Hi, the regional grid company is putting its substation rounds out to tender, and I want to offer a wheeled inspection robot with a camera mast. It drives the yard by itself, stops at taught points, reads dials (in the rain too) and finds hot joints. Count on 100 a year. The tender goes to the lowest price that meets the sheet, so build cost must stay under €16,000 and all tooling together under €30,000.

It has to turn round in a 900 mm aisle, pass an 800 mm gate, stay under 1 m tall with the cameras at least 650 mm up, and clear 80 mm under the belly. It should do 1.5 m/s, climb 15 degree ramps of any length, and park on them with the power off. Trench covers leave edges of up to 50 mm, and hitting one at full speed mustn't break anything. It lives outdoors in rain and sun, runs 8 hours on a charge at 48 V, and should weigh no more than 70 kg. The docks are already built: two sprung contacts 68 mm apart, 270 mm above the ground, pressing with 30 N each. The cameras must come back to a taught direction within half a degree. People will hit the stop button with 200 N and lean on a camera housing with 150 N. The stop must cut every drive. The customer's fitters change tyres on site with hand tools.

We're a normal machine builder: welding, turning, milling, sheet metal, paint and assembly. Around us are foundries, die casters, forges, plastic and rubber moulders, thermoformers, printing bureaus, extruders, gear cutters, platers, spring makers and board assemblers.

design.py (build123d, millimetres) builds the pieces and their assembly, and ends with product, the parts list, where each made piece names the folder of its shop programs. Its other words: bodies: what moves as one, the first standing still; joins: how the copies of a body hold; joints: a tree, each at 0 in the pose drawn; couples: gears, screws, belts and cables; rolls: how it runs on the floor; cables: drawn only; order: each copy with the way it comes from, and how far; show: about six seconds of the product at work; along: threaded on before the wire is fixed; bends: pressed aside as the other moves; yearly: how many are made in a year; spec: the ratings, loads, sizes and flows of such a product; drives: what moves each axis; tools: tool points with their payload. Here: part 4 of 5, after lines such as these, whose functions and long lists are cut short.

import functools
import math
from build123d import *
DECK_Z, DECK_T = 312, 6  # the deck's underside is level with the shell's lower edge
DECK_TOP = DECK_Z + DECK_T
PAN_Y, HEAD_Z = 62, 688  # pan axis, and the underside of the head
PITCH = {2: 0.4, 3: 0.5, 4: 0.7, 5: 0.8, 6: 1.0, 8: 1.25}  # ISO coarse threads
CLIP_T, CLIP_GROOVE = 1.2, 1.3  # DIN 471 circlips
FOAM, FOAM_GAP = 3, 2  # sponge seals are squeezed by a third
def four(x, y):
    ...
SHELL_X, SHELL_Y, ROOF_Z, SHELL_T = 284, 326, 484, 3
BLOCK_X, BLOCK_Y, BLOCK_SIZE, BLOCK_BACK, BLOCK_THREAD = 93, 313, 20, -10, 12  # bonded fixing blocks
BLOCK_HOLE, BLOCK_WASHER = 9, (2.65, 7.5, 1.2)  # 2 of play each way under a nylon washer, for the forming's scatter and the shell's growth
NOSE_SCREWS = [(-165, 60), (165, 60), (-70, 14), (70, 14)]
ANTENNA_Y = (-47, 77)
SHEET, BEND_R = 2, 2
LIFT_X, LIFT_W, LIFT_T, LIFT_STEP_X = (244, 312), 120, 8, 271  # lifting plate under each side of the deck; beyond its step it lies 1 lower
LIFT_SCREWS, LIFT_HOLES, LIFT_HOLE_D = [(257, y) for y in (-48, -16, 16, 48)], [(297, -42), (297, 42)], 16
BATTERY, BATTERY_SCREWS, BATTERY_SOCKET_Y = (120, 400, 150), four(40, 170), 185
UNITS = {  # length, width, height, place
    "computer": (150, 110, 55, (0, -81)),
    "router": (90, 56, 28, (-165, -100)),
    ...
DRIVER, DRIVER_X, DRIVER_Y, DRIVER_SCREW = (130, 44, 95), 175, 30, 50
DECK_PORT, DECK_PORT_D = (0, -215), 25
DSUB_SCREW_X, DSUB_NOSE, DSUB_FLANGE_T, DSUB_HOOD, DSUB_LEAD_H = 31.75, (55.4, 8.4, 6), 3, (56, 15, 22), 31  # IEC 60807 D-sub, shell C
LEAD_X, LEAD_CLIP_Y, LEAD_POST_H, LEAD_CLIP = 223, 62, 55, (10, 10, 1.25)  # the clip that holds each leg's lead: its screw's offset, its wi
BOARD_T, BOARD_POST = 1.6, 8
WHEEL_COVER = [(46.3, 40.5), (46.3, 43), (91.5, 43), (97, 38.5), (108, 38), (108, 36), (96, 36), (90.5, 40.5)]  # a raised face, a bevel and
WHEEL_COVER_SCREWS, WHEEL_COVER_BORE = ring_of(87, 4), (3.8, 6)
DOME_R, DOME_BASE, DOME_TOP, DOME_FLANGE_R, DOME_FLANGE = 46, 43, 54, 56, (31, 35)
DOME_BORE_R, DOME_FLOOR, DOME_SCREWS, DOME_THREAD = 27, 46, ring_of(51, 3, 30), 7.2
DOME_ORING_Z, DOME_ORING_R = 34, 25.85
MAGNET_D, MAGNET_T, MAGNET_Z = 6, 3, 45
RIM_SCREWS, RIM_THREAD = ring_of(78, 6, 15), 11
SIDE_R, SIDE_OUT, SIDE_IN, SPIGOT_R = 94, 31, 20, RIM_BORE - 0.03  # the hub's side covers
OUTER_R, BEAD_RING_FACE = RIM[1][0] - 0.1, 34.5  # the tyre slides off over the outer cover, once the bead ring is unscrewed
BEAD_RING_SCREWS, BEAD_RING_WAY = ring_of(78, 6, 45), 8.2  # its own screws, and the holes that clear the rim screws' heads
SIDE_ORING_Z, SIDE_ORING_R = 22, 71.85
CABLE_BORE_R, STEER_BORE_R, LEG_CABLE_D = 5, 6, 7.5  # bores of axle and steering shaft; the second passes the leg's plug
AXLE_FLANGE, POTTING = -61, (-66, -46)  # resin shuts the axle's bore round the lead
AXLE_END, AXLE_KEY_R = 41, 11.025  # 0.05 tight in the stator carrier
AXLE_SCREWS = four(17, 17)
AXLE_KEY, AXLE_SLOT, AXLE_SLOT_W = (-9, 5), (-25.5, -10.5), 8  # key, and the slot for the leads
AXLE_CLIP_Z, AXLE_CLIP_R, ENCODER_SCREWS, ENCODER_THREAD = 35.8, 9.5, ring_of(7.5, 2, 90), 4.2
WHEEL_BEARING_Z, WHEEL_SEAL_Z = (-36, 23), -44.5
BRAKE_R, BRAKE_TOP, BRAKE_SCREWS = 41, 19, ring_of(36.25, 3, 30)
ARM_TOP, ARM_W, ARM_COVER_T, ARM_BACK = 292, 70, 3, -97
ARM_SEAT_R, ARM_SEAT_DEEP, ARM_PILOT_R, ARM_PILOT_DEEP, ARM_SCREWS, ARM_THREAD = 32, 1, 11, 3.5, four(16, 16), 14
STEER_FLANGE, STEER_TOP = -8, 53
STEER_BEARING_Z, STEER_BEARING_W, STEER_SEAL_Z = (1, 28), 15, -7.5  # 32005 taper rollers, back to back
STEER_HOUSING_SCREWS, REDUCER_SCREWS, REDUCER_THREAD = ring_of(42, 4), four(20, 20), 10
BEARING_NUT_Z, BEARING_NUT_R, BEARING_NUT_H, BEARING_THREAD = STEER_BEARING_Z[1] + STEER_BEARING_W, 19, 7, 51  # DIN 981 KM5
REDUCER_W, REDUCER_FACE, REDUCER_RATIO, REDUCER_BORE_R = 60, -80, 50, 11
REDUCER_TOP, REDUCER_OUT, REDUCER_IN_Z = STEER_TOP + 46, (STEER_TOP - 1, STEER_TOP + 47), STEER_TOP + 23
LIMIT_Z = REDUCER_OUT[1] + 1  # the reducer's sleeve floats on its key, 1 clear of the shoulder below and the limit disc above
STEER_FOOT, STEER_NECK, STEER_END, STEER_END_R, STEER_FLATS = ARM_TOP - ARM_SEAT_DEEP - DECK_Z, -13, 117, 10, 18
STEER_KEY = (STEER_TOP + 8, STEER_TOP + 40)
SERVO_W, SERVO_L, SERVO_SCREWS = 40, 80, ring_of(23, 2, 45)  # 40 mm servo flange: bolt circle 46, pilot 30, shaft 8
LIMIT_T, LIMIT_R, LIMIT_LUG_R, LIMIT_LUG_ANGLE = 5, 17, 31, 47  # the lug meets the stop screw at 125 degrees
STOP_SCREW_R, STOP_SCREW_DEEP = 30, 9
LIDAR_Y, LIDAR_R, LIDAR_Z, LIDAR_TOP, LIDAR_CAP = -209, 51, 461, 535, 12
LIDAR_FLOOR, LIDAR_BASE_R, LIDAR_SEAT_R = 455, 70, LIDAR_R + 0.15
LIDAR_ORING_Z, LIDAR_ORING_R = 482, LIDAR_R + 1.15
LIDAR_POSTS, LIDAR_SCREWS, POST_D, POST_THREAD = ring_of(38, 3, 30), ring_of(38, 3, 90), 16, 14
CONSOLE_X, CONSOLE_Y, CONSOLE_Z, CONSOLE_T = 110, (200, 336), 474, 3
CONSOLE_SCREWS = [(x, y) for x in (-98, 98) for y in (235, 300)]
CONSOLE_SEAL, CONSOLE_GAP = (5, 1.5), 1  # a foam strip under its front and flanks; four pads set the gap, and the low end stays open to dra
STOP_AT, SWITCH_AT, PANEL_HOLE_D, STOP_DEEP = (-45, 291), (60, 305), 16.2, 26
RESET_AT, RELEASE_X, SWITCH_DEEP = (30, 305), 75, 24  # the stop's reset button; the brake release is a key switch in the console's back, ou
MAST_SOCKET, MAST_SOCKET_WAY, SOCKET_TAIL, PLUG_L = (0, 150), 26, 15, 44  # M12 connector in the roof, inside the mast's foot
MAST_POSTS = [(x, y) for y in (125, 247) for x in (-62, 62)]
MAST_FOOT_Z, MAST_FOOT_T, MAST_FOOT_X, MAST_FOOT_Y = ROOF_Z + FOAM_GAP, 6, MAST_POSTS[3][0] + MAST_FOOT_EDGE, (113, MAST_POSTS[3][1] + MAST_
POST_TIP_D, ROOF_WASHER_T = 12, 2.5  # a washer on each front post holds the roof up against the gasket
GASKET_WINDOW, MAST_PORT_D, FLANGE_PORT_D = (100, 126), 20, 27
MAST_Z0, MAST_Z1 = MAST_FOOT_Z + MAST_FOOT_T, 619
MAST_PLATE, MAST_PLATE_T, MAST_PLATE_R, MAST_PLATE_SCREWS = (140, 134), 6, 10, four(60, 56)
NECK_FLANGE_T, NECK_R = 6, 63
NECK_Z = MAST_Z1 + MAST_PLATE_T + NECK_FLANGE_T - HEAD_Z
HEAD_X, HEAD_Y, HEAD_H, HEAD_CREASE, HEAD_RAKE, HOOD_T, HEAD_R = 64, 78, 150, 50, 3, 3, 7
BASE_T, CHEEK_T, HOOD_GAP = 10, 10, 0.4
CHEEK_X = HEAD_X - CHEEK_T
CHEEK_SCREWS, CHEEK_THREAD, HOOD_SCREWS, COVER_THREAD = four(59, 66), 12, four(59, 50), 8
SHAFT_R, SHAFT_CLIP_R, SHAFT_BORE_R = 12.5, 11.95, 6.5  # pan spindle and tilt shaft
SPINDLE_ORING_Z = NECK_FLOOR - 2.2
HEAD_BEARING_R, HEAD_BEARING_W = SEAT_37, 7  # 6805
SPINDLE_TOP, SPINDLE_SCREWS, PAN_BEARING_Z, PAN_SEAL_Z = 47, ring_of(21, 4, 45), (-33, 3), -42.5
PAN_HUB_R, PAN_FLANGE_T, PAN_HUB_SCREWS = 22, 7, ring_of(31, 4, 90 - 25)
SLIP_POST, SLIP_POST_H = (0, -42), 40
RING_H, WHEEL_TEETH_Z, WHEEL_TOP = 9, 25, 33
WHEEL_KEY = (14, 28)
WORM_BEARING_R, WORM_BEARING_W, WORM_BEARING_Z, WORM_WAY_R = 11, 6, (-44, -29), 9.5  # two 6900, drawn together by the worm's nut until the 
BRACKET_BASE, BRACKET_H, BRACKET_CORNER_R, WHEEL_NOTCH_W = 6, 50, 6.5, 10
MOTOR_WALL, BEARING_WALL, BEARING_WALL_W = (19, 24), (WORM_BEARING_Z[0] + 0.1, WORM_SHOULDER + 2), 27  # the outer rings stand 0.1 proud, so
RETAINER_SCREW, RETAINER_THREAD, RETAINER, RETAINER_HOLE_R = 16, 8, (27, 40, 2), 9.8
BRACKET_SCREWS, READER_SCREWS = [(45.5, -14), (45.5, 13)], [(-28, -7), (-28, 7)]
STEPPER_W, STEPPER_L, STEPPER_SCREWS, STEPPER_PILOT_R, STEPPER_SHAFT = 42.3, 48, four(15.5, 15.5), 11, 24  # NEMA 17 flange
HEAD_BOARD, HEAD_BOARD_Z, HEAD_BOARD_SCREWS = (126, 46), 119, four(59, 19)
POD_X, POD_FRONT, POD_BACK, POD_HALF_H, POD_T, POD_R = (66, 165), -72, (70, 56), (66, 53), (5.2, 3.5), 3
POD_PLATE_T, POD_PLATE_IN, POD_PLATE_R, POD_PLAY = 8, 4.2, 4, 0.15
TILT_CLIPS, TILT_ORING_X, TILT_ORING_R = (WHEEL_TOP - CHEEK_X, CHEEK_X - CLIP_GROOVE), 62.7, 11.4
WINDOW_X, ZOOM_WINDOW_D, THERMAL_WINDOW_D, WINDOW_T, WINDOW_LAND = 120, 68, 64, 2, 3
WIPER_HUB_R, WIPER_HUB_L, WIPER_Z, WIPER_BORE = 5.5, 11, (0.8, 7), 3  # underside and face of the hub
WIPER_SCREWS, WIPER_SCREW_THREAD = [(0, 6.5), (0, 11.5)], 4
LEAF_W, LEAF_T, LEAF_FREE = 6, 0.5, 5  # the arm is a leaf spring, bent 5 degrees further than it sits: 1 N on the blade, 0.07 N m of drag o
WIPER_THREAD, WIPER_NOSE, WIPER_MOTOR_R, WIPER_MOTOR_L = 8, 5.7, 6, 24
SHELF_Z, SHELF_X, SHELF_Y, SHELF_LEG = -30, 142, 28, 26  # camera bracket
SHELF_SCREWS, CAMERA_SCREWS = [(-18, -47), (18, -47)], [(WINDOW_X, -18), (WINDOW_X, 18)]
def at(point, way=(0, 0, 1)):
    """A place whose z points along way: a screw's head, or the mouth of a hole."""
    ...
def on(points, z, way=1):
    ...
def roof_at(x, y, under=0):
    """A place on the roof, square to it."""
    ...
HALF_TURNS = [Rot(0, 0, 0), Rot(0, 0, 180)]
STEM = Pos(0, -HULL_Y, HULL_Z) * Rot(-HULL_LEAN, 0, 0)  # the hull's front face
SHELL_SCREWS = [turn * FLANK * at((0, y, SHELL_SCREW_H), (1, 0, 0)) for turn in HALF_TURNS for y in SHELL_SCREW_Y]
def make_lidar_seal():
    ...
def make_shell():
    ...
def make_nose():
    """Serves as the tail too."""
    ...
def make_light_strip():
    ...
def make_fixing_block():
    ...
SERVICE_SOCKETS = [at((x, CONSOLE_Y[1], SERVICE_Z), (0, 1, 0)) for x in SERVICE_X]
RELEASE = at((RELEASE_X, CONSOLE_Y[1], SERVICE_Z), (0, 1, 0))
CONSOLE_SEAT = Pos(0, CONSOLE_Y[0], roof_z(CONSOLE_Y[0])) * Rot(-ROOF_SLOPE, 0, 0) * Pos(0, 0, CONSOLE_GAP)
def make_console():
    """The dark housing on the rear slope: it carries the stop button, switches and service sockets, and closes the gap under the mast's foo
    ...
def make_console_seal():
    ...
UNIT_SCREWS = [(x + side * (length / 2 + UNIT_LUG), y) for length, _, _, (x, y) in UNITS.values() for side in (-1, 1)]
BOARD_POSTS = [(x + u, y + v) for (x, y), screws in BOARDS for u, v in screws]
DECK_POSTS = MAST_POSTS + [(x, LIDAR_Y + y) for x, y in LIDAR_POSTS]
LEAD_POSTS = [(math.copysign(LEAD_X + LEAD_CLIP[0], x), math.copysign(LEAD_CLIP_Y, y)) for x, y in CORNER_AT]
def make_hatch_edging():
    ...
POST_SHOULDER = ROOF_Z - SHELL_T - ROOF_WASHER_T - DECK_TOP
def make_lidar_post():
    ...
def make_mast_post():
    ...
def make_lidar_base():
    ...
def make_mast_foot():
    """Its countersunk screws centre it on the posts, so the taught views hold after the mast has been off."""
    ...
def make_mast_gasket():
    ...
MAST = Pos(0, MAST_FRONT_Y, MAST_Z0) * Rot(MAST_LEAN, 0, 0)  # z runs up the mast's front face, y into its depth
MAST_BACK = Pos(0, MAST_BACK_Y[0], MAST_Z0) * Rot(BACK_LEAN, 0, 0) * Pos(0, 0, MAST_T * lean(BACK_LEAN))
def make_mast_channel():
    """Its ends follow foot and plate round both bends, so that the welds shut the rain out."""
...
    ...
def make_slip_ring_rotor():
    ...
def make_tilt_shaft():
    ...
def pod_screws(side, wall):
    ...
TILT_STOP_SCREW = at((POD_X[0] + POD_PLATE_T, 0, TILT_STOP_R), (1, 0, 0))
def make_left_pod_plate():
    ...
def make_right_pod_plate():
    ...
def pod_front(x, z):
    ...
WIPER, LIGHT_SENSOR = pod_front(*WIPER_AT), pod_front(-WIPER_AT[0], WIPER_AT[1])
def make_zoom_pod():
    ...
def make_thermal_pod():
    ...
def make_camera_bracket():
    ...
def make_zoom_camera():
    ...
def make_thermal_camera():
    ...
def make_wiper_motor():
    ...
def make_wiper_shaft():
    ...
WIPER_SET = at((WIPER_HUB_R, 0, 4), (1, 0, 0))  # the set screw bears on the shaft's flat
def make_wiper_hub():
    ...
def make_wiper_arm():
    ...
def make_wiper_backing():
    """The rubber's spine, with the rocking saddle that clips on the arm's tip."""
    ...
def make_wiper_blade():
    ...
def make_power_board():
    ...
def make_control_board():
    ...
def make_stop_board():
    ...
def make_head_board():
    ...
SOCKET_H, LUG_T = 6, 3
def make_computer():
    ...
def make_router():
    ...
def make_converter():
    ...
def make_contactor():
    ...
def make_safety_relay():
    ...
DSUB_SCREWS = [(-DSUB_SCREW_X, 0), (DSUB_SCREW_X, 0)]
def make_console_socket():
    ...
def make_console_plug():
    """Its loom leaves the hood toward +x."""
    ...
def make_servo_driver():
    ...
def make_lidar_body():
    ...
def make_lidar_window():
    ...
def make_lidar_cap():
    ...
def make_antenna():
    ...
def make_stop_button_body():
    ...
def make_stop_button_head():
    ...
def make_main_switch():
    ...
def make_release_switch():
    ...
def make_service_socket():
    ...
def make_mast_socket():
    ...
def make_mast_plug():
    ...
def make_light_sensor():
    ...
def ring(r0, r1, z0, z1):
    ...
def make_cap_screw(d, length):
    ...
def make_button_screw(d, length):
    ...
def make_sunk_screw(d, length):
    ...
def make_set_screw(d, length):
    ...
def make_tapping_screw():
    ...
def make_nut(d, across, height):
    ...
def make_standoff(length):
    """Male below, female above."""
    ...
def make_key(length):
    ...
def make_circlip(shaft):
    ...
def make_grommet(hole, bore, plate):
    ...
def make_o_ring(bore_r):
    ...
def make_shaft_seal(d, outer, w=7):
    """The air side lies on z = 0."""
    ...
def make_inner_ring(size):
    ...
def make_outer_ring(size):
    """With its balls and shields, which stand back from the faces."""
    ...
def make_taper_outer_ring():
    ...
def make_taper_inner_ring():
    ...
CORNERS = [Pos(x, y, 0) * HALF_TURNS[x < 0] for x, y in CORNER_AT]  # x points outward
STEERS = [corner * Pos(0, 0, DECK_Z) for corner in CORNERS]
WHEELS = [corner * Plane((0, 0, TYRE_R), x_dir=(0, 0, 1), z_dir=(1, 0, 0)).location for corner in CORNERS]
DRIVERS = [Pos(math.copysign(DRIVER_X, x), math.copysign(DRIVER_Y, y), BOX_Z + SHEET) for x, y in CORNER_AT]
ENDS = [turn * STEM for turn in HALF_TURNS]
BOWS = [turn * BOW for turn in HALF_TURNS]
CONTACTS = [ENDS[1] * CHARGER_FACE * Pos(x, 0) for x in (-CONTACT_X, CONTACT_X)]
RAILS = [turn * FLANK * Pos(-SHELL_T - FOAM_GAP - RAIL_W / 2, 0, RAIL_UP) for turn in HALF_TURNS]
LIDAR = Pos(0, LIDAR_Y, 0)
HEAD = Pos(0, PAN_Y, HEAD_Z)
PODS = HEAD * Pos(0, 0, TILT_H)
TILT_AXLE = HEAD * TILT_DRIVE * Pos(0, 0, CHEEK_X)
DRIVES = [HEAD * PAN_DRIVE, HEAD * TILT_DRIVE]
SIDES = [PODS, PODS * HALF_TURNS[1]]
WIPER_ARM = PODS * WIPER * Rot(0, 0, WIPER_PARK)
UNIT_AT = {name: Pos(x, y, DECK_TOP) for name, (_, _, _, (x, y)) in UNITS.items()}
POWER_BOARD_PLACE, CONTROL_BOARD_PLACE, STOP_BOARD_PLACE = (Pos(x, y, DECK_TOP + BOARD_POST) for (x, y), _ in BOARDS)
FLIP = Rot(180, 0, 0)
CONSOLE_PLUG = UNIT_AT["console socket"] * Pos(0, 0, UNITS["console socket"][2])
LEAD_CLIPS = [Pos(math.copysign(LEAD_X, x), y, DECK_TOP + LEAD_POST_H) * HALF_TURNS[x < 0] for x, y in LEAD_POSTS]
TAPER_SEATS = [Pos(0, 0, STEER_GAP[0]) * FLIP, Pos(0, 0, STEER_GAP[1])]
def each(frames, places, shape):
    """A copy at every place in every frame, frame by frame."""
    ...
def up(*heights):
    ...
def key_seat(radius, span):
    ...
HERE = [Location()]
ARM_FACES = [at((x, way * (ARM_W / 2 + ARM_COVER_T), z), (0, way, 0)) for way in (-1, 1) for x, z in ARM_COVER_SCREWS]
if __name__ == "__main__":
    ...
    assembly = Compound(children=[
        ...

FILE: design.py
        *each(HALF_TURNS, on(LIFT_SCREWS, DECK_Z - LIFT_T, -1), make_button_screw(5, 16)),  # Lifting screw
        # electrics
        Pos(*DECK_PORT, DECK_Z) * make_grommet(DECK_PORT_D, 20, DECK_T),  # Grommet-1
        Pos(0, 0, DECK_Z) * make_hatch_edging(),  # Hatch edging-1
        *each(DRIVERS, HERE, make_servo_driver()),  # Servo driver
        *each(DRIVERS, on([(-DRIVER_SCREW, 0), (DRIVER_SCREW, 0)], -SHEET, -1), make_button_screw(4, 8)),  # Driver screw
        UNIT_AT["computer"] * make_computer(),  # Computer-1
        UNIT_AT["router"] * make_router(),  # Router-1
        UNIT_AT["converter"] * make_converter(),  # Converter-1
        UNIT_AT["contactor"] * make_contactor(),  # Contactor-1
        UNIT_AT["safety relay"] * make_safety_relay(),  # Safety relay-1
        UNIT_AT["console socket"] * make_console_socket(),  # Console socket-1
        CONSOLE_PLUG * make_console_plug(),  # Console plug-1
        *each([CONSOLE_PLUG], on(DSUB_SCREWS, DSUB_FLANGE_T), make_button_screw(3, 8)),  # Console plug screw
        *each(HERE, on(LEAD_POSTS, DECK_TOP), make_standoff(LEAD_POST_H)),  # Lead standoff
        *each(LEAD_CLIPS, HERE, make_lead_clip()),  # Lead clip
        *each(LEAD_CLIPS, [Pos(LEAD_CLIP[0], 0, 2 * LEAD_CLIP[2])], make_button_screw(3, 8)),  # Lead clip screw
        *each(HERE, on(UNIT_SCREWS, DECK_TOP + LUG_T), make_cap_screw(4, 8)),  # Unit screw
        *each(HERE, on(BOARD_POSTS, DECK_TOP), make_standoff(BOARD_POST)),  # Board standoff
        POWER_BOARD_PLACE * make_power_board(),  # Power board-1
        CONTROL_BOARD_PLACE * make_control_board(),  # Control board-1
        STOP_BOARD_PLACE * make_stop_board(),  # Stop board-1
        *each(HERE, on(BOARD_POSTS, DECK_TOP + BOARD_POST + BOARD_T), make_button_screw(3, 6)),  # Board screw
        # steering
        *each(STEERS, HERE, make_steering_housing()),  # Steering housing
        *each(STEERS, on(STEER_HOUSING_SCREWS, STEER_FLANGE, -1), make_button_screw(5, 16)),  # Housing screw
        *each(STEERS, TAPER_SEATS, make_taper_inner_ring()),  # Steering bearing inner
        *each(STEERS, TAPER_SEATS, make_taper_outer_ring()),  # Steering bearing outer
        *each(STEERS, HERE, make_steering_spacer()),  # Steering spacer
        *each(STEERS, up(BEARING_NUT_Z), make_bearing_nut()),  # Bearing nut
        *each(STEERS, up(STEER_SEAL_Z), make_shaft_seal(30, 47)),  # Steering seal
        *each(STEERS, HERE, make_steering_shaft()),  # Steering shaft
        *each(STEERS, up(STEER_END), make_lead_bush()),  # Lead bush
        *each(STEERS, on(ARM_SCREWS, STEER_NECK), make_sunk_screw(6, 20)),  # Shaft screw
        *each(STEERS, [key_seat(REDUCER_BORE_R, STEER_KEY)], make_key(STEER_KEY[1] - STEER_KEY[0])),  # Steering key
        *each(STEERS, HERE, make_reducer_housing()),  # Reducer housing
        *each(STEERS, HERE, make_reducer_output()),  # Reducer output
        *each(STEERS, [SERVO_PLACE], make_reducer_input()),  # Reducer input
        *each(STEERS, on(REDUCER_SCREWS, REDUCER_TOP - 4.5), make_cap_screw(4, 50)),  # Reducer screw
        *each(STEERS, [SERVO_PLACE], make_servo_case()),  # Servo case
        *each(STEERS, [SERVO_PLACE], make_servo_rotor()),  # Servo rotor
        *each(STEERS, [SERVO_PLACE * place for place in on(SERVO_SCREWS, -5, -1)], make_cap_screw(4, 12)),  # Servo screw
        *each(STEERS, up(LIMIT_Z), make_limit_disc()),  # Limit disc
        *each(STEERS, up(LIMIT_Z + LIMIT_T), make_nut(20, 30, 10)),  # Steering nut
        *each(STEERS, [Pos(-STOP_SCREW_R, 0, REDUCER_TOP - STOP_SCREW_DEEP + 16)], make_set_screw(8, 16)),  # Stop screw
        *each(CORNERS, HERE, make_wheel_arm()),  # Wheel arm
        *each(CORNERS, [Plane.XZ.offset(y).location for y in (ARM_W / 2, -ARM_W / 2 - ARM_COVER_T)], make_arm_cover()),  # Arm cover
        *each(CORNERS, ARM_FACES, make_button_screw(4, 10)),  # Arm cover screw
        *each(CORNERS, [LEG_PLUG], make_plug_clip()),  # Plug clip
        *each(CORNERS, [LEG_PLUG], make_motor_plug()),  # Motor plug
        *each(CORNERS, [LEG_PLUG], make_leg_socket()),  # Leg socket
        # wheels
        *each(WHEELS, HERE, make_axle()),  # Axle
        *each(WHEELS, on(AXLE_SCREWS, ARM_BACK, -1), make_button_screw(6, 35)),  # Axle screw
        *each(WHEELS, HERE, ring(LEG_CABLE_D / 2 + 0.05, CABLE_BORE_R, *POTTING)),  # Axle potting
        *each(WHEELS, [key_seat(11, AXLE_KEY)], make_key(AXLE_KEY[1] - AXLE_KEY[0])),  # Axle key
        *each(WHEELS, HERE, make_stator_carrier()),  # Stator carrier
        *each(WHEELS, HERE, make_hub_stator()),  # Hub stator
        *each(WHEELS, HERE, make_hub_windings()),  # Hub windings
        *each(WHEELS, HERE, make_hall_board()),  # Hall board
        *each(WHEELS, HERE, make_magnet_ring()),  # Magnet ring
        *each(WHEELS, HERE, make_brake_body()),  # Brake body
        *each(WHEELS, HERE, make_brake_disc()),  # Brake disc
        *each(WHEELS, on(BRAKE_SCREWS, BRAKE_TOP), make_sunk_screw(4, 30)),  # Brake screw
        *each(WHEELS, HERE, make_rim()),  # Rim
        *each(WHEELS, HERE, make_tyre()),  # Tyre
        *each(WHEELS, [VALVE], make_tyre_valve()),  # Tyre valve
        *each(WHEELS, HERE, make_inner_hub_cover()),  # Inner hub cover
        *each(WHEELS, HERE, make_outer_hub_cover()),  # Outer hub cover
        *each(WHEELS, up(-SIDE_ORING_Z, SIDE_ORING_Z), make_o_ring(SIDE_ORING_R)),  # Hub O-ring
        *each(WHEELS, on(RIM_SCREWS, -SIDE_OUT, -1) + on(RIM_SCREWS, SIDE_OUT), make_button_screw(4, 16)),  # Rim screw
        *each(WHEELS, HERE, make_bead_ring()),  # Bead ring
        *each(WHEELS, on(BEAD_RING_SCREWS, BEAD_RING_FACE), make_button_screw(4, 10)),  # Bead ring screw
        *each(WHEELS, up(WHEEL_SEAL_Z), make_shaft_seal(30, 47)),  # Hub seal
        *each(WHEELS, up(WHEEL_BEARING_Z[0]), make_inner_ring("6005")),  # Inboard bearing inner
        *each(WHEELS, up(WHEEL_BEARING_Z[0]), make_outer_ring("6005")),  # Inboard bearing outer
        *each(WHEELS, up(WHEEL_BEARING_Z[1]), make_inner_ring("6004")),  # Outboard bearing inner
        *each(WHEELS, up(WHEEL_BEARING_Z[1]), make_outer_ring("6004")),  # Outboard bearing outer
        *each(WHEELS, HERE, ring(10.2, 14, WHEEL_BEARING_Z[1] + 12, AXLE_CLIP_Z + CLIP_GROOVE - CLIP_T)),  # Wave washer
        *each(WHEELS, up(AXLE_CLIP_Z + CLIP_GROOVE - CLIP_T), make_circlip(20)),  # Axle circlip
        *each(WHEELS, up(AXLE_END), make_wheel_encoder()),  # Wheel encoder
        *each(WHEELS, on(ENCODER_SCREWS, AXLE_END + BOARD_T), make_cap_screw(2, 5)),  # Encoder screw
        *each(WHEELS, up(MAGNET_Z), ring(0, MAGNET_D / 2, 0, MAGNET_T)),  # Encoder magnet
        *each(WHEELS, up(DOME_ORING_Z), make_o_ring(DOME_ORING_R)),  # Dome O-ring
        *each(WHEELS, HERE, make_hub_dome()),  # Hub dome
        *each(WHEELS, on(DOME_SCREWS, DOME_FLANGE[1]), make_button_screw(4, 10)),  # Dome screw
        *each(WHEELS, HERE, make_wheel_cover()),  # Wheel cover
        *each(WHEELS, on(WHEEL_COVER_SCREWS, WHEEL_COVER[1][1] - WHEEL_COVER_BORE[1]), make_cap_screw(4, 12)),  # Wheel cover screw
        # lidar and shell
        *each([LIDAR], on(LIDAR_POSTS, DECK_TOP), make_lidar_post()),  # Lidar post
        *each(HERE, on(MAST_POSTS, DECK_TOP), make_mast_post()),  # Mast post
        *each(HERE, on(MAST_POSTS[:2], DECK_TOP + POST_SHOULDER), ring(6.5, 12, 0, ROOF_WASHER_T)),  # Roof washer
        *each(HERE, on(DECK_POSTS, DECK_Z, -1), make_sunk_screw(6, 16)),  # Post screw
        LIDAR * make_lidar_base(),  # Lidar base-1
        *each([LIDAR], on(LIDAR_POSTS, LIDAR_Z), make_sunk_screw(6, 16)),  # Lidar base screw
        LIDAR * Pos(0, 0, LIDAR_ORING_Z) * make_o_ring(LIDAR_R),  # Lidar O-ring-1
        LIDAR * make_lidar_body(),  # Lidar body-1
        LIDAR * make_lidar_window(),  # Lidar window-1
        LIDAR * make_lidar_cap(),  # Lidar cap-1
        *each([LIDAR], on(LIDAR_SCREWS, LIDAR_FLOOR, -1), make_cap_screw(4, 12)),  # Lidar screw
        Location() * make_shell(),  # Shell-1
        Location() * make_lidar_seal(),  # Lidar seal-1
        *each(SHELL_SCREWS, HERE, make_button_screw(4, 12)),  # Shell screw
        *each(HALF_TURNS, [Pos(x, BLOCK_Y, DECK_TOP + BLOCK_SIZE / 2) for x in (-BLOCK_X, BLOCK_X)], make_fixing_block()),  # Fixing block
        *each(HERE, on(four(BLOCK_X, BLOCK_Y), DECK_Z, -1), ring(*BLOCK_WASHER[:2], 0, BLOCK_WASHER[2])),  # Block washer
        *each(HERE, on(four(BLOCK_X, BLOCK_Y), DECK_Z - BLOCK_WASHER[2], -1), make_cap_screw(5, 16)),  # Block screw
        *each(BOWS, HERE, make_nose()),  # Nose
        *each(BOWS, HERE, make_light_strip()),  # Light strip
        *each(BOWS, [at((x, SHELL_T, h), (0, 1, 0)) for x, h in NOSE_SCREWS], make_tapping_screw()),  # Nose screw
        *each([roof_at(0, y) for y in ANTENNA_Y], HERE, make_antenna()),  # Antenna
        *each([roof_at(0, y, SHELL_T) for y in ANTENNA_Y], [FLIP], make_nut(12, 16, 3)),  # Antenna nut
        Location() * make_console(),  # Console-1
        *each([CONSOLE_SEAT * Pos(0, 0, -CONSOLE_SEAL[1] / 2)], [Rot(0, 0, 0), Rot(0, 180, 0)], make_console_seal()),  # Console seal
        *each([roof_at(x, y, SHELL_T) for x, y in CONSOLE_SCREWS], [FLIP], make_tapping_screw()),  # Console screw
        Pos(*STOP_AT, CONSOLE_Z) * make_stop_button_body(),  # Stop button body-1
        Pos(*STOP_AT, CONSOLE_Z) * make_stop_button_head(),  # Stop button head-1
        Pos(*SWITCH_AT, CONSOLE_Z) * make_main_switch(),  # Main switch-1
        Pos(*RESET_AT, CONSOLE_Z) * make_main_switch(),  # Reset button-1
        RELEASE * make_release_switch(),  # Release key switch-1
        *each(HERE, [*on((STOP_AT, SWITCH_AT, RESET_AT), CONSOLE_Z - CONSOLE_T, -1), RELEASE * Pos(0, 0, -CONSOLE_T) * FLIP], make_nut(16, 19, 3)),  # Panel nut
        SERVICE_SOCKETS[0] * make_service_socket(),  # Service socket-1
        SERVICE_SOCKETS[1] * make_service_socket(),  # Data socket-1
        # mast
        roof_at(*MAST_SOCKET) * make_mast_socket(),  # Mast socket-1
        *each([roof_at(*MAST_SOCKET, SHELL_T), *[place * Pos(0, 0, -CONSOLE_T) for place in SERVICE_SOCKETS]], [FLIP], make_nut(16, 19, 3)),  # Socket nut
        roof_at(*MAST_SOCKET) * make_mast_plug(),  # Mast plug-1
        Pos(0, 0, MAST_FOOT_Z - FOAM) * make_mast_gasket(),  # Mast gasket-1
        Pos(0, 0, MAST_FOOT_Z) * make_mast_foot(),  # Mast foot-1
        MAST * make_mast_channel(),  # Mast channel-1
        MAST_BACK * make_mast_back(),  # Mast back-1
        Pos(0, PAN_Y, MAST_Z1) * make_mast_plate(),  # Mast plate-1
        Pos(0, PAN_Y, MAST_Z1) * make_grommet(MAST_PORT_D, 16, MAST_PLATE_T),  # Mast grommet-1
        *each(HERE, on(MAST_POSTS, MAST_Z0), make_sunk_screw(6, 16)),  # Mast screw
        # neck and pan
        HEAD * Pos(0, 0, NECK_Z - NECK_FLANGE_T) * make_neck_flange(),  # Neck flange-1
        *each([Pos(0, PAN_Y)], on(MAST_PLATE_SCREWS, MAST_Z1, -1), make_button_screw(6, 20)),  # Neck screw
        *each([HEAD], on(MAST_PLATE_SCREWS, NECK_Z), make_nut(6, 10, 5.2)),  # Neck nut
        HEAD * make_neck(),  # Neck-1
        HEAD * NECK_VENT * make_set_screw(5, 4),  # Neck plug-1
        HEAD * make_pan_spindle(),  # Pan spindle-1
        HEAD * Pos(0, 0, SPINDLE_ORING_Z) * make_o_ring(TILT_ORING_R),  # Spindle O-ring-1
        HEAD * make_pan_spacer(),  # Pan spacer-1
        *each([HEAD], on(SPINDLE_SCREWS, NECK_Z - NECK_FLANGE_T, -1), make_sunk_screw(5, 16)),  # Spindle screw
        HEAD * make_pan_hub(),  # Pan hub-1
        *each([HEAD], on(PAN_HUB_SCREWS, -PAN_FLANGE_T, -1), make_cap_screw(4, 16)),  # Pan hub screw
        HEAD * Pos(0, 0, PAN_SEAL_Z) * make_shaft_seal(28, 40),  # Pan seal-1
        *each([HEAD], up(*PAN_BEARING_Z), make_inner_ring("6805")),  # Pan bearing inner
        *each([HEAD], up(*PAN_BEARING_Z), make_outer_ring("6805")),  # Pan bearing outer
        HEAD * make_head_base(),  # Head base-1
        HEAD * make_slip_ring_body(),  # Slip ring body-1
        HEAD * make_slip_ring_rotor(),  # Slip ring rotor-1
        HEAD * Pos(*SLIP_POST, BASE_T) * make_standoff(SLIP_POST_H),  # Slip ring standoff-1
        HEAD * Pos(*SLIP_POST, BASE_T + SLIP_POST_H + 2) * make_button_screw(3, 6),  # Slip ring screw-1
        # worm drives: pan, then tilt
        *each(DRIVES, HERE, make_encoder_ring()),  # Encoder ring
        *each(DRIVES, HERE, make_encoder_reader()),  # Encoder reader
        *each(DRIVES, on(READER_SCREWS, 7), make_cap_screw(3, 12)),  # Reader screw
        *each(DRIVES, [key_seat(SHAFT_R, WHEEL_KEY)], make_key(WHEEL_KEY[1] - WHEEL_KEY[0])),  # Worm wheel key
        *each(DRIVES, HERE, make_worm_wheel()),  # Worm wheel
        *each([*DRIVES, TILT_AXLE * Pos(0, 0, TILT_CLIPS[1] + CLIP_GROOVE - CLIP_T - WHEEL_TOP)], up(WHEEL_TOP), make_circlip(25)),  # Head circlip
        *each(DRIVES, HERE, make_worm_bracket()),  # Worm bracket
        *each(DRIVES, on(BRACKET_SCREWS, BRACKET_BASE), make_cap_screw(4, 12)),  # Bracket screw
        *each(DRIVES, [WORM_PLACE], make_worm()),  # Worm
        *each([drive * WORM_PLACE for drive in DRIVES], up(*WORM_BEARING_Z), make_inner_ring("6900")),  # Worm bearing inner
        *each([drive * WORM_PLACE for drive in DRIVES], up(*WORM_BEARING_Z), make_outer_ring("6900")),  # Worm bearing outer
        *each(DRIVES, [WORM_PLACE], make_worm_spacer()),  # Worm spacer
        *each(DRIVES, [RETAINER_PLACE], make_nut(10, 16, 5)),  # Worm nut
        *each(DRIVES, [RETAINER_PLACE], make_bearing_retainer()),  # Bearing retainer
        *each(DRIVES, [RETAINER_PLACE * Pos(0, y, RETAINER[2]) for y in (-RETAINER_SCREW, RETAINER_SCREW)], make_button_screw(3, 8)),  # Retainer screw
        *each(DRIVES, [STEPPER_PLACE], make_stepper_caps()),  # Stepper caps
        *each(DRIVES, [STEPPER_PLACE], make_stepper_stator()),  # Stepper stator
        *each(DRIVES, [STEPPER_PLACE], make_stepper_shaft()),  # Stepper shaft
        *each(DRIVES, [STEPPER_PLACE * place for place in on(STEPPER_SCREWS, MOTOR_WALL[1] - MOTOR_WALL[0])], make_button_screw(3, 8)),  # Stepper screw
        # tilt
        HEAD * make_left_cheek(),  # Left cheek-1
        HEAD * make_right_cheek(),  # Right cheek-1
        *each([HEAD], on(CHEEK_SCREWS, BASE_COUNTERBORE[1], -1), make_cap_screw(4, 16)),  # Cheek screw
        TILT_AXLE * make_tilt_shaft(),  # Tilt shaft-1
        *each([TILT_AXLE], up(CHEEK_X, -CHEEK_X - HEAD_BEARING_W), make_inner_ring("6805")),  # Tilt bearing inner
        *each([TILT_AXLE], up(CHEEK_X, -CHEEK_X - HEAD_BEARING_W), make_outer_ring("6805")),  # Tilt bearing outer
        *each([TILT_AXLE], up(TILT_ORING_X, -TILT_ORING_X), make_o_ring(TILT_ORING_R)),  # Tilt O-ring
        *each([HEAD * HEAD_BOARD_PLACE], on(HEAD_BOARD_SCREWS, -BOARD_POST), make_standoff(BOARD_POST)),  # Head standoff
        HEAD * HEAD_BOARD_PLACE * make_head_board(),  # Head board-1
        *each([HEAD * HEAD_BOARD_PLACE], on(HEAD_BOARD_SCREWS, BOARD_T), make_button_screw(3, 6)),  # Head board screw
        HEAD * make_hood(),  # Hood-1
        *each([HEAD], on(HOOD_SCREWS, HEAD_H), make_sunk_screw(3, 10)),  # Hood screw
        # pods: left, then right
        PODS * make_left_pod_plate(),  # Left pod plate-1
        PODS * make_right_pod_plate(),  # Right pod plate-1
        PODS * TILT_STOP_SCREW * Pos(0, 0, -1) * make_set_screw(6, 12),  # Tilt stop screw-1
        *each(SIDES, [at((POD_X[0] + POD_PLATE_T, 0, 0), (1, 0, 0))], make_nut(20, 30, 10)),  # Pod nut
        *each(SIDES, HERE, make_camera_bracket()),  # Camera bracket
        *each(SIDES, [at((POD_X[0] + POD_PLATE_T + SHEET, y, z), (1, 0, 0)) for y, z in SHELF_SCREWS], make_button_screw(4, 8)),  # Shelf screw
        PODS * Pos(WINDOW_X, 0, 0) * make_zoom_camera(),  # Zoom camera-1
        PODS * Pos(-WINDOW_X, 0, 0) * make_thermal_camera(),  # Thermal camera-1
        *each(SIDES, on(CAMERA_SCREWS, SHELF_Z - SHEET, -1), make_button_screw(3, 6)),  # Camera screw
        PODS * make_zoom_pod(),  # Zoom pod-1
        PODS * make_thermal_pod(),  # Thermal pod-1
        *each([PODS], pod_screws(1, 1) + pod_screws(-1, 1), make_sunk_screw(3, 10)),  # Pod screw
        PODS * pod_front(WINDOW_X, 0) * ring(0, ZOOM_WINDOW_D / 2, -WINDOW_T, 0),  # Zoom window-1
        PODS * pod_front(-WINDOW_X, 0) * ring(0, THERMAL_WINDOW_D / 2, -WINDOW_T, 0),  # Thermal window-1
        PODS * LIGHT_SENSOR * make_light_sensor(),  # Light sensor-1
        PODS * WIPER * make_wiper_motor(),  # Wiper motor-1
        WIPER_ARM * make_wiper_shaft(),  # Wiper shaft-1
        WIPER_ARM * make_wiper_hub(),  # Wiper hub-1
        WIPER_ARM * make_wiper_arm(),  # Wiper arm-1
        *each([WIPER_ARM], on(WIPER_SCREWS, WIPER_Z[1] + LEAF_T), make_cap_screw(2, 4)),  # Wiper screw
        WIPER_ARM * make_wiper_backing(),  # Wiper backing-1
        WIPER_ARM * WIPER_SET * Pos(0, 0, -0.5) * make_set_screw(3, 4),  # Wiper set screw-1
        WIPER_ARM * make_wiper_blade(),  # Wiper blade-1
    ])


# ================================================================ the product
def made(material, finish, name):
    return {"folder": name.lower().replace(" ", "_"), "material": material, "finish": finish}


def bought(name, material, finish, grams, **more):
    return {"bought": name, "material": material, "finish": finish, "grams": grams, **more}


def threads(places, d, depth, male=False, pitch=None):
    return [{"male": male, "d": d, "pitch": pitch or PITCH[d], "from": list(place.position), "to": list((place * Pos(0, 0, -depth)).position)} for place in places]


WHITE, DARK, BLUE, NAVY, BLACK = "#e6e9ee paint", "#141a26 paint", "#1a2896 paint", "#15235e paint", "black paint"
MACHINED, BENT = "aluminium 6061-T6", "aluminium 5052-H32"

MADE = {
    (BENT, BLACK): ["Deck"],
    (BENT, DARK): ["Hull side", "Belly plate", "Rear plate", "Side box", "Mast foot", "Mast channel", "Mast back", "Mast plate"],
    (BENT, BLUE): ["Front plate"],
    (BENT, NAVY): ["Arm cover"],
    (BENT, WHITE): ["Upper skirt", "Lower skirt", "Neck flange", "Hood"],
    (BENT, "aluminium"): ["Camera bracket", "Bearing retainer"],
    (MACHINED, DARK): ["Wheel arm", "Lidar base", "Hub dome"],
    (MACHINED, BLACK): ["Cross tube", "Side rail", "Lifting plate", "Inner hub cover", "Outer hub cover", "Bead ring", "Steering housing"],
    (MACHINED, WHITE): ["Neck", "Head base", "Left cheek", "Right cheek"],
    (MACHINED, "aluminium"): ["Rim", "Stator carrier", "Lidar post", "Mast post", "Fixing block", "Pan hub", "Worm bracket", "Left pod plate", "Right pod plate", "Wiper hub", "Pan spacer", "Worm spacer"],
    ("steel C45", "blackened steel"): ["Worm", "Steering spacer"],
    ("steel C45", "zinc steel"): ["Axle"],
    ("alloy steel 42CrMo4", "zinc steel"): ["Steering shaft"],
    ("stainless steel 303", "stainless steel"): ["Pan spindle", "Tilt shaft"],
    ("structural steel S355", "zinc steel"): ["Limit disc"],
    ("phosphor bronze", "bronze"): ["Worm wheel", "Charging contact"],
    ("aluminium A356", WHITE): ["Zoom pod", "Thermal pod"],
    ("ABS", WHITE): ["Shell", "Nose", "Wheel cover"],
    ("PA12", DARK): ["Console", "Charging box"],
    ("foam", "black rubber"): ["Mast gasket"],
    ("FR4", "green plastic"): ["Power board", "Control board", "Stop board", "Head board"],
}
STANDARD = {  # machine screws and nuts go in with medium threadlocker, which also seals the through holes; it cracks ABS, so those of shell and wheel covers have a nylon patch instead
    "ISO7380 M3x6": ["Board screw", "Slip ring screw", "Head board screw", "Camera screw"],
    "ISO7380 M3x8": ["Retainer screw", "Stepper screw", "Lead clip screw", "Console plug screw"],
    "ISO7380 M4x8": ["End screw", "Driver screw", "Shelf screw"],
    "ISO7380 M4x10": ["Skirt screw", "Arm cover screw", "Dome screw", "Bead ring screw"],
    "ISO7380 M4x12": ["Shell screw"],
    "ISO7380 M4x16": ["Rim screw"],
    "ISO7380 M5x8": ["Side box screw"],
    "ISO7380 M5x10": ["Belly screw"],
    "ISO7380 M5x12": ["Hull screw"],
    "ISO7380 M5x16": ["Housing screw", "Lifting screw"],
    "ISO7380 M6x12": ["Battery screw"],
    "ISO7380 M6x20": ["Neck screw"],
    "ISO7380 M6x35": ["Axle screw"],
    "ISO4762 M2x4": ["Wiper screw"],
    "ISO4762 M2x5": ["Encoder screw"],
    "ISO4762 M3x12": ["Reader screw"],
    "ISO4762 M4x8": ["Unit screw"],
    "ISO4762 M4x12": ["Servo screw", "Wheel cover screw", "Lidar screw", "Bracket screw"],
    "ISO4762 M4x16": ["Pan hub screw", "Cheek screw"],
    "ISO4762 M4x50": ["Reducer screw"],
    "ISO4762 M5x16": ["Block screw"],
    "ISO10642 M3x10": ["Hood screw", "Pod screw"],
    "ISO10642 M4x16": ["Contact screw"],
    "ISO10642 M4x30": ["Brake screw"],
    "ISO10642 M5x16": ["Spindle screw"],
    "ISO10642 M6x16": ["Post screw", "Lidar base screw", "Mast screw"],
    "ISO10642 M6x20": ["Shaft screw"],
    "ISO4026 M3x4": ["Wiper set screw"],
    "ISO4026 M5x4": ["Neck plug"],
    "ISO4026 M6x12": ["Tilt stop screw"],
    "ISO4026 M8x16": ["Stop screw"],
    "TAPPING 3.5x13": ["Charging box screw", "Nose screw", "Console screw"],
    "ISO4032 M4": ["Contact nut"],
    "ISO4032 M6": ["Neck nut"],
    "ISO4035 M10x0.75": ["Worm nut"],  # thin nuts with a fine pitch are sold as DIN 439
    "ISO4035 M20x1": ["Pod nut", "Steering nut"],
    "ISO7089 M12": ["Roof washer"],
    "CLINCH M4": ["End nut", "Side box nut"],
    "CLINCH M5": ["Hull nut"],
    "BEARING 6004": ["Outboard bearing inner", "Outboard bearing outer"],
    "BEARING 6005": ["Inboard bearing inner", "Inboard bearing outer"],
    "BEARING 6805": ["Pan bearing inner", "Pan bearing outer", "Tilt bearing inner", "Tilt bearing outer"],
    "BEARING 6900": ["Worm bearing inner", "Worm bearing outer"],
    "ORING 102x1.5": ["Lidar O-ring"],
    "ORING 143.7x1.5": ["Hub O-ring"],  # these three are named as they lie in their grooves: stock sizes 143, 51 and 22.5, stretched
    "ORING 51.7x1.5": ["Dome O-ring"],
    "ORING 22.8x1.5": ["Tilt O-ring", "Spindle O-ring"],
}
HUB_MOTOR = "frameless outer-rotor hub motor 146 x 24, 48 V 4 A 150 W, 9 N m, 27 N m peak at 12 A, Hall sensors"
BRAKE = "slim twin-disc spring-applied brake 14 N m, 24 V 19 W, 82 x 23"
REDUCER = "hollow right-angle planetary reducer 60, 50 to 1, 20 N m, bore 22"
SERVO = "servo motor 40 mm, 48 V 100 W 3 A, 0.32 N m, 3000 rpm, multi-turn absolute encoder"
STEPPER = "NEMA stepper motor 17, 42 x 48, D shaft 5, 0.55 N m"
LIDAR_UNIT = "16-line lidar 102 x 74, 12 V 9 W, Ethernet, IP67"
STOP_BUTTON = "sealed short-body emergency stop button, M16, IP65, 2 NC 3 A"
SLIP_RING = "capsule slip ring 15.5 mm, 18 ways, 2 A, Ethernet"
ENCODER = "magnetic ring encoder 36, bore 25, absolute 18 bit, 3.3 V"
WIPER_UNIT = "sealed wiper gear motor 12 mm with M8 nose, 24 V 60 rpm, 0.15 N m, with 12 V open-collector encoder"
TAPER = "taper roller bearing 32005, 25 x 47 x 15"
LEG_CONNECTOR = "keyed in-line motor connector 11 mm, IP67, 3 x 15 A and 6 x 2 A"
WIPER_BLADE = "wiper blade 64 long, folding lip, with backing and rocking saddle clip"
STAINLESS = ["Lifting screw", "Arm cover screw", "Axle screw", "Housing screw", "Rim screw", "Block screw", "Skirt screw", "Neck screw", "Neck nut", "Wiper screw", "Tilt stop screw", "Bead ring screw", "Contact screw", "Contact nut"]
PANEL_NUT = dict(threads=threads(up(3), 16, 3, pitch=1))
stud = lambda d, length, pitch: threads([Location()], d, length, True, pitch)
standoff = lambda length: bought(f"hexagon standoff M3 x {length}, male-female", "brass", "brass", length / 5, threads=stud(3, 5.5, 0.5) + threads(up(length), 3, 6))
key = lambda length: bought(f"parallel key DIN6885 A 6 x 6 x {length}, steel C45", "steel C45", "steel", round(0.27 * length))
seal = lambda d, outer: bought(f"rotary shaft seal {d} x {outer} x 7, type A, nbr", "rubber", "black rubber", 15)
sponge = lambda size, grams: bought(f"self-adhesive closed-cell EPDM foam strip {size}", "foam", "black rubber", grams)
circlip = lambda size, grams: bought(f"shaft circlip DIN 471 {size}", "spring steel", "blackened steel", grams)
PIECES = {
    **{name: made(*look, name) for look, names in MADE.items() for name in names},
    "Wiper arm": {**made("stainless spring steel 301", "stainless steel", "Wiper arm"), "flexible": True},
    **{name: {"bought": size, **({"finish": "stainless steel"} if name in STAINLESS else {})} for size, names in STANDARD.items() for name in names},
    "Tyre": bought("tubeless pneumatic tyre 10 x 2.75-6.5, 266 x 70, V tread", "rubber", "black rubber", 1000),
    "Tyre valve": bought("screw-in tyre valve 8V1 with M5 stem, seal and cap", "brass", "nickel", 6, threads=stud(5, 6, 0.8)),
    "Axle potting": bought("polyurethane potting resin", "polyurethane", "black rubber", 1),
    "Motor plug": bought(LEG_CONNECTOR, "polyurethane and brass", "black plastic", 6),
    "Leg socket": bought(LEG_CONNECTOR, "polyurethane and brass", "black plastic", 6),
    "Plug clip": bought("self-adhesive cable clip 11 mm", "pa6", "black plastic", 1),
    "Lead clip": bought("P-clip 7.5 mm, for an M3 screw", "pa6", "black plastic", 1),
    "Lead bush": bought("cable bush for a 14 hole, bore 11.4, with rounded mouth", "acetal (POM)", "white plastic", 1),
    "Contact sleeve": bought("spacer sleeve 4.3 x 8 x 3, tinned brass", "brass", "nickel", 1),
    "Contact washer": bought("large washer ISO 7093 M4, tinned brass", "brass", "nickel", 0.8),
    "Contact lug": bought("right-angle ring terminal M4, 2.5 mm2, tinned copper", "copper", "nickel", 1),
    "Contact spring washer": bought("conical spring washer DIN 6796 M4, stainless", "stainless steel", "stainless steel", 0.4),  # drawn pressed flat
    "Console socket": bought("D-sub 27W2 socket in a surface housing, 2 x 20 A and 25 x 5 A", "pa6", "grey plastic", 45, threads=threads(on(DSUB_SCREWS, UNITS["console socket"][2]), 3, 6)),
    "Console plug": bought("D-sub 27W2 plug with side-entry hood, 2 x 20 A and 25 x 5 A", "pa6", "grey plastic", 30),
    "Console seal": sponge("5 x 1.5", 0.3),
    "Hatch edging": bought("edge protection strip for 6 plate, 330 long", "rubber EPDM", "black rubber", 10),
    "Hub stator": bought(HUB_MOTOR, "laminated silicon steel", "steel", 760),
    "Hub windings": bought(HUB_MOTOR, "copper", "copper", 480),
    "Hall board": bought(HUB_MOTOR, "glass-epoxy board", "green plastic", 3),
    "Magnet ring": bought(HUB_MOTOR, "steel ring with neodymium magnets", "nickel", 490),
    "Brake body": bought(BRAKE, "mild steel S235", "zinc steel", 470),
    "Brake disc": bought(BRAKE, "friction lining on steel", "black plastic", 52),
    "Wheel encoder": bought("on-axis magnetic encoder board 20 mm, 14 bit, 5 V", "glass-epoxy board", "green plastic", 2),
    "Encoder magnet": bought("diametrically magnetised encoder magnet 6 x 3, neodymium N35SH", "neodymium", "nickel", 0.6),
    "Wave washer": bought("wave spring washer 20 x 28 x 0.5, 1.6 high when free, 150 N at 0.9", "spring steel", "blackened steel", 1, flexible=True),  # drawn as the flat ring that it fills
    "Axle circlip": circlip("20 x 1.2, groove 19 x 1.3", 1.3),
    "Head circlip": circlip("25 x 1.2, groove 23.9 x 1.3", 1.9),
    "Grommet": bought("open grommet for a 25 hole in 6 plate, bore 20", "rubber EPDM", "black rubber", 3),
    "Mast grommet": bought("open grommet for a 20 hole in 6 plate, bore 16", "rubber EPDM", "black rubber", 2),
    "Deck seal": sponge("6 x 3", 2), "Upper end seal": sponge("8 x 3", 1), "Lower end seal": sponge("8 x 3", 1), "Skirt seal": sponge("10 x 6", 1), "Lidar seal": sponge("5 x 5", 2),
    "Rail seal": sponge("19 x 3", 4),
    "Block washer": bought("large washer ISO 7093 M5, nylon", "pa6", "black plastic", 0.2),
    "Hub seal": seal(30, 47), "Steering seal": seal(30, 47), "Pan seal": seal(28, 40),
    "Axle key": key(14), "Worm wheel key": key(14), "Steering key": key(32),
    "Steering bearing inner": bought(TAPER, "bearing steel 100Cr6 ring and rollers, pressed steel cage", "ground steel", 74),
    "Steering bearing outer": bought(TAPER, "bearing steel 100Cr6", "ground steel", 36),
    "Bearing nut": bought("slotted lock nut DIN 981 KM5, M25x1.5", "steel", "steel", 28, threads=threads(up(BEARING_NUT_H), 25, BEARING_NUT_H, pitch=1.5)),
    "Reducer housing": bought(REDUCER, "aluminium with steel gears", "aluminium", 720,
                              threads=threads([Pos(-STOP_SCREW_R, 0, REDUCER_TOP)], 8, STOP_SCREW_DEEP) + threads([SERVO_PLACE * place for place in on(SERVO_SCREWS, 0, -1)], 4, 9)),
    "Reducer output": bought(REDUCER, "alloy steel", "bright steel", 190),
    "Reducer input": bought(REDUCER, "alloy steel", "bright steel", 100),
    "Servo case": bought(SERVO, "aluminium, steel and copper", "black paint", 380),
    "Servo rotor": bought(SERVO, "steel with magnets", "bright steel", 115),
    "Servo driver": bought("two-axis servo driver 48 V, 2 x 15 A peak, CAN with switched 120 ohm terminator, two-channel safe torque off, feed-through brake terminals, bleed resistor", "aluminium", "black anodised aluminium", 450,
                           threads=threads(on([(-DRIVER_SCREW, 0), (DRIVER_SCREW, 0)], 0, -1), 4, 8)),
    "Battery": bought("lithium battery pack 48 V 35 Ah (13S7P 21700), with 100 A protection board that reports by CAN and has its 120 ohm terminator, thermistors, 100 A, 10 A and 3 A fuses, and a diode in the charge port", "lithium cells in an aluminium case", "#2456a8 paint", 10000,
                      threads=threads(on(BATTERY_SCREWS, 0, -1), 6, 12)),
    "Computer": bought("fanless computer 24 V 25 W, with CAN, RS-485 and inertial unit", "aluminium", "black anodised aluminium", 1100),
    "Router": bought("wireless router and five-port Ethernet switch 24 V 6 W, with radio-control receiver", "steel", "grey paint", 260),
    "Converter": bought("DC converter 48 V to 24 V 10 A and 12 V 3 A, outputs fused one by one", "aluminium", "aluminium", 380),
    "Contactor": bought("DC contactor 48 V 100 A with mirror contact, coil 24 V 4 W", "pa6", "black plastic", 190),
    "Safety relay": bought("two-channel safety relay 24 V 2 W, monitored reset and feedback, 3 NO 6 A and 1 NC", "pa6", "yellow plastic", 130),
    "Board standoff": standoff(BOARD_POST), "Head standoff": standoff(BOARD_POST), "Slip ring standoff": standoff(SLIP_POST_H), "Lead standoff": standoff(LEAD_POST_H),
    "Lidar body": bought(LIDAR_UNIT, "aluminium", "aluminium", 400, threads=threads(on(LIDAR_SCREWS, LIDAR_Z, -1), 4, 8)),
    "Lidar window": bought(LIDAR_UNIT, "polycarbonate over the scanner", "#10323a plastic", 380),
    "Lidar cap": bought(LIDAR_UNIT, "aluminium", "aluminium", 70),
    "Antenna": bought("puck antenna 48 mm, M12 stud", "ABS", "black plastic", 60, threads=stud(12, 14, 1)),
    "Antenna nut": bought("panel nut M12x1", "brass", "nickel", 3, threads=threads(up(3), 12, 3, pitch=1)),
    "Sonar": bought("ultrasonic range sensor M16, 12 V 0.2 W, IP67", "pbt", "black plastic", 20, threads=stud(16, 22, 1)),
    "Dock sensor": bought("infrared dock beacon sensor M16, 12 V 0.2 W, IP67", "pbt", "black plastic", 20, threads=stud(16, 22, 1)),
    "Sonar nut": bought("panel nut M16x1", "brass", "nickel", 3, **PANEL_NUT),
    "Panel nut": bought("panel nut M16x1", "brass", "nickel", 3, **PANEL_NUT),
    "Stop button body": bought(STOP_BUTTON, "pa6", "black plastic", 10, threads=stud(16, 9.5, 1)),
    "Stop button head": bought(STOP_BUTTON, "pa6", "red plastic", 6),
    "Main switch": bought("latching push switch 16 mm, 60 V 2 A, IP65", "stainless steel", "stainless steel", 18, threads=stud(16, 14, 1)),
    "Reset button": bought("push button 16 mm, 1 NO, 60 V 2 A, IP65", "stainless steel", "stainless steel", 18, threads=stud(16, 14, 1)),
    "Release key switch": bought("key switch 16 mm, spring return, 2 NO and 1 NC, 36 V 5 A, IP65", "stainless steel", "stainless steel", 26, threads=stud(16, 14, 1)),
    "Service socket": bought("sealed M12 panel socket with cap, T-coded, 4 ways, 63 V 12 A", "brass, nickel plated", "nickel", 26, threads=stud(16, SOCKET_TAIL, 1.5)),
    "Data socket": bought("sealed M12 panel socket with cap, D-coded, Ethernet", "brass, nickel plated", "nickel", 26, threads=stud(16, SOCKET_TAIL, 1.5)),
    "Mast socket": bought("sealed M12 panel socket, 17 ways, 30 V 1.5 A, for a 16.2 hole", "brass, nickel plated", "nickel", 22, threads=stud(16, SOCKET_TAIL, 1.5) + threads(up(4), 12, 9, pitch=1)),
    "Socket nut": bought("panel nut M16x1.5", "brass", "nickel", 3, threads=threads(up(3), 16, 3, pitch=1.5)),
    "Mast plug": bought("moulded M12 plug, 17 ways, 30 V 1.5 A", "polyurethane and brass", "black plastic", 20, threads=threads(up(4), 12, 8, True, 1)),
    "Light strip": bought("sealed LED light strip 12 V 2 W, 5 x 2", "polycarbonate", "#1c3440 plastic", 5),
    "Slip ring body": bought(SLIP_RING, "pa6", "black plastic", 11),
    "Slip ring rotor": bought(SLIP_RING, "pa6", "brass", 5),
    "Encoder ring": bought(ENCODER, "steel with a magnetised rim", "blackened steel", 28),
    "Encoder reader": bought(ENCODER, "potted board", "black plastic", 5),
    "Stepper caps": bought(STEPPER, "die-cast aluminium", "aluminium", 53, threads=threads(on(STEPPER_SCREWS, 0), 3, 4.5)),
    "Stepper stator": bought(STEPPER, "laminated steel", "black paint", 293),
    "Stepper shaft": bought(STEPPER, "stainless steel 303", "ground steel", 4),
    "Zoom camera": bought("zoom camera block 25x, 12 V 5 W, Ethernet", "steel and glass", "black plastic", 260, threads=threads(on([(0, y) for _, y in CAMERA_SCREWS], SHELF_Z, -1), 3, 6)),
    "Thermal camera": bought("thermal camera core 384 x 288 with lens, 12 V 3 W, Ethernet", "aluminium and germanium", "black plastic", 220, threads=threads(on([(0, y) for _, y in CAMERA_SCREWS], SHELF_Z, -1), 3, 6)),
    "Zoom window": bought("coated glass window 68 x 2", "glass", "#0c1c48 glass", 18),
    "Thermal window": bought("germanium window 64 x 2", "germanium", "#5a6fb5 glass", 34),
    "Light sensor": bought("sealed daylight sensor 6 mm, 3.3 V", "epoxy", "black plastic", 1),
    "Wiper motor": bought(WIPER_UNIT, "steel and brass", "brass", 14, threads=stud(WIPER_THREAD, WIPER_NOSE, 1.25)),
    "Wiper shaft": bought(WIPER_UNIT, "stainless steel", "bright steel", 1),
    "Wiper blade": bought(WIPER_BLADE, "rubber EPDM", "grey rubber", 0.4),
    "Wiper backing": bought(WIPER_BLADE, "acetal", "grey plastic", 0.7),
}


def copies(name, first, last=None):
    return [f"{name}-{n}" for n in range(first, (last or first) + 1)]


def share(k, **counts):
    """The copies that belong to corner, side or drive k; counts says how many each of them has."""
    return [copy for name, n in counts.items() for copy in copies(name.replace("_", " ").replace("O ring", "O-ring"), k * n + 1, (k + 1) * n)]


def spot(place, x=0, y=0, z=0):
    return [round(v, 3) for v in (place * Pos(x, y, z)).position]


def way(place, x=0, y=0, z=1):
    return [round(b - a, 5) for a, b in zip(place.position, (place * Pos(x, y, z)).position)]


def put(what, place=Location(), x=0, y=0, z=1, travel=60):
    """One step: the copies come in from that direction of place."""
    return {"put": [what] if isinstance(what, str) else what, "from": way(place, x, y, z), "travel": travel}


def group(name, first, *steps):
    return {"group": name, "steps": [{"put": [first] if isinstance(first, str) else first}, *steps]}


BELOW = FLIP
BODIES, JOINTS, JOINS, COUPLES, DRIVEN, ORDER = {"body": []}, [], [], [], [], []


def hinge(name, parent, child, place, reach=None):
    JOINTS.append({"name": name, "type": "hinge", "on": parent, "moves": child, "at": spot(place), "axis": way(place), **({"range": reach} if reach else {})})


def join(kind, *pairs):
    JOINS.extend([a, b, kind] for a, b in pairs)


# ---------------------------------------------------------------- frame and hull
join("weld", *[(piece, "Deck-1") for piece in copies("Cross tube", 1, 4) + copies("Side rail", 1, 2)])  # TIG, stitched
join("snap", ("Grommet-1", "Deck-1"), ("Hatch edging-1", "Deck-1"), ("Mast grommet-1", "Mast plate-1"))
# Bend reliefs and the seams of hull and side boxes that are never opened take a bead of seam sealer, which is left undrawn
join("glue", *[(strip, "Deck-1") for strip in copies("Deck seal", 1, 2) + copies("Upper end seal", 1, 2)], *[(strip, "Belly plate-1") for strip in copies("Lower end seal", 1, 2)],
     *[(strip, f"Lower skirt-{k + 1}") for k in range(2) for strip in share(k, Skirt_seal=2)], *zip(copies("Rail seal", 1, 2), copies("Side rail", 1, 2)))
ORDER += [{"put": ["Deck-1"]}, put(copies("Cross tube", 1, 4)), *[put(f"Side rail-{k + 1}", turn, 1, 0, 0) for k, turn in enumerate(HALF_TURNS)],
          put(["Grommet-1", "Hatch edging-1"], travel=20), put(copies("Mast post", 1, 4)), put(copies("Post screw", 1, 4), BELOW),
          *[put(f"Deck seal-{k + 1}", turn, 0, 1, 0, 20) for k, turn in enumerate(HALF_TURNS)], put(copies("Upper end seal", 1, 2), BELOW, travel=20),
          *[put(f"Rail seal-{k + 1}", rail, 1, 0, 0, 20) for k, rail in enumerate(RAILS)]]
for k, turn in enumerate(HALF_TURNS):
    side, nuts, plate = f"Hull side-{k + 1}", share(k, Hull_nut=6), ("Front plate-1", "Rear plate-1")[k]
    end_nuts = share(k, End_nut=4)
    join("press", *[(nut, side) for nut in nuts], *[(nut, plate) for nut in end_nuts])
    fitted = [put(copies("Sonar", 1, 2), STEM, 0, -1, 0), put(copies("Sonar nut", 1, 2), STEM, 0, 1, 0)] if not k else [
        group("charging box", "Charging box-1", put(copies("Charging contact", 1, 2), CONTACTS[0]), put(copies("Contact screw", 1, 4), CONTACTS[0]),
              *[put(copies(f"Contact {part}", 1, n), CONTACTS[0], z=-1) for part, n in (("sleeve", 4), ("washer", 4), ("lug", 2), ("spring washer", 4), ("nut", 4))]),
        put("@charging box", ENDS[1], 0, -1, 0), put(copies("Charging box screw", 1, 4), ENDS[1], 0, 1, 0),
        put([*copies("Sonar", 3, 4), "Dock sensor-1"], ENDS[1], 0, -1, 0), put(copies("Sonar nut", 3, 5), ENDS[1], 0, 1, 0)]
    ORDER += [group(f"hull side {k + 1}", side, put(nuts[:3], travel=10), put(nuts[3:], BELOW, travel=10)), put(f"@hull side {k + 1}", BELOW),
              group(f"hull end {k + 1}", plate, put(end_nuts[:2], turn, -1, 0, 0, 8), put(end_nuts[2:], turn, 1, 0, 0, 8), *fitted)]
ORDER += [put(copies("Hull screw", 1, 6)), put(copies("Lifting plate", 1, 2), BELOW), put(copies("Lifting screw", 1, 8), BELOW)]
for k, turn in enumerate(HALF_TURNS):
    screws = share(k, End_screw=4)
    ORDER += [put(f"@hull end {k + 1}", ENDS[k], 0, -1, 0), put(screws[:2], turn, 1, 0, 0), put(screws[2:], turn, -1, 0, 0)]
for k, turn in enumerate(HALF_TURNS):
    box, nuts = f"Side box-{k + 1}", share(k, Side_box_nut=4)
    join("press", *[(nut, box) for nut in nuts])
    ORDER += [group(f"side box {k + 1}", box, put(nuts, turn, -1, 0, 0, 8), put(share(k, Servo_driver=2), travel=150), put(share(k, Driver_screw=4), BELOW)),
              put(f"@side box {k + 1}", BELOW, travel=230), put(share(k, Side_box_screw=4), BELOW)]
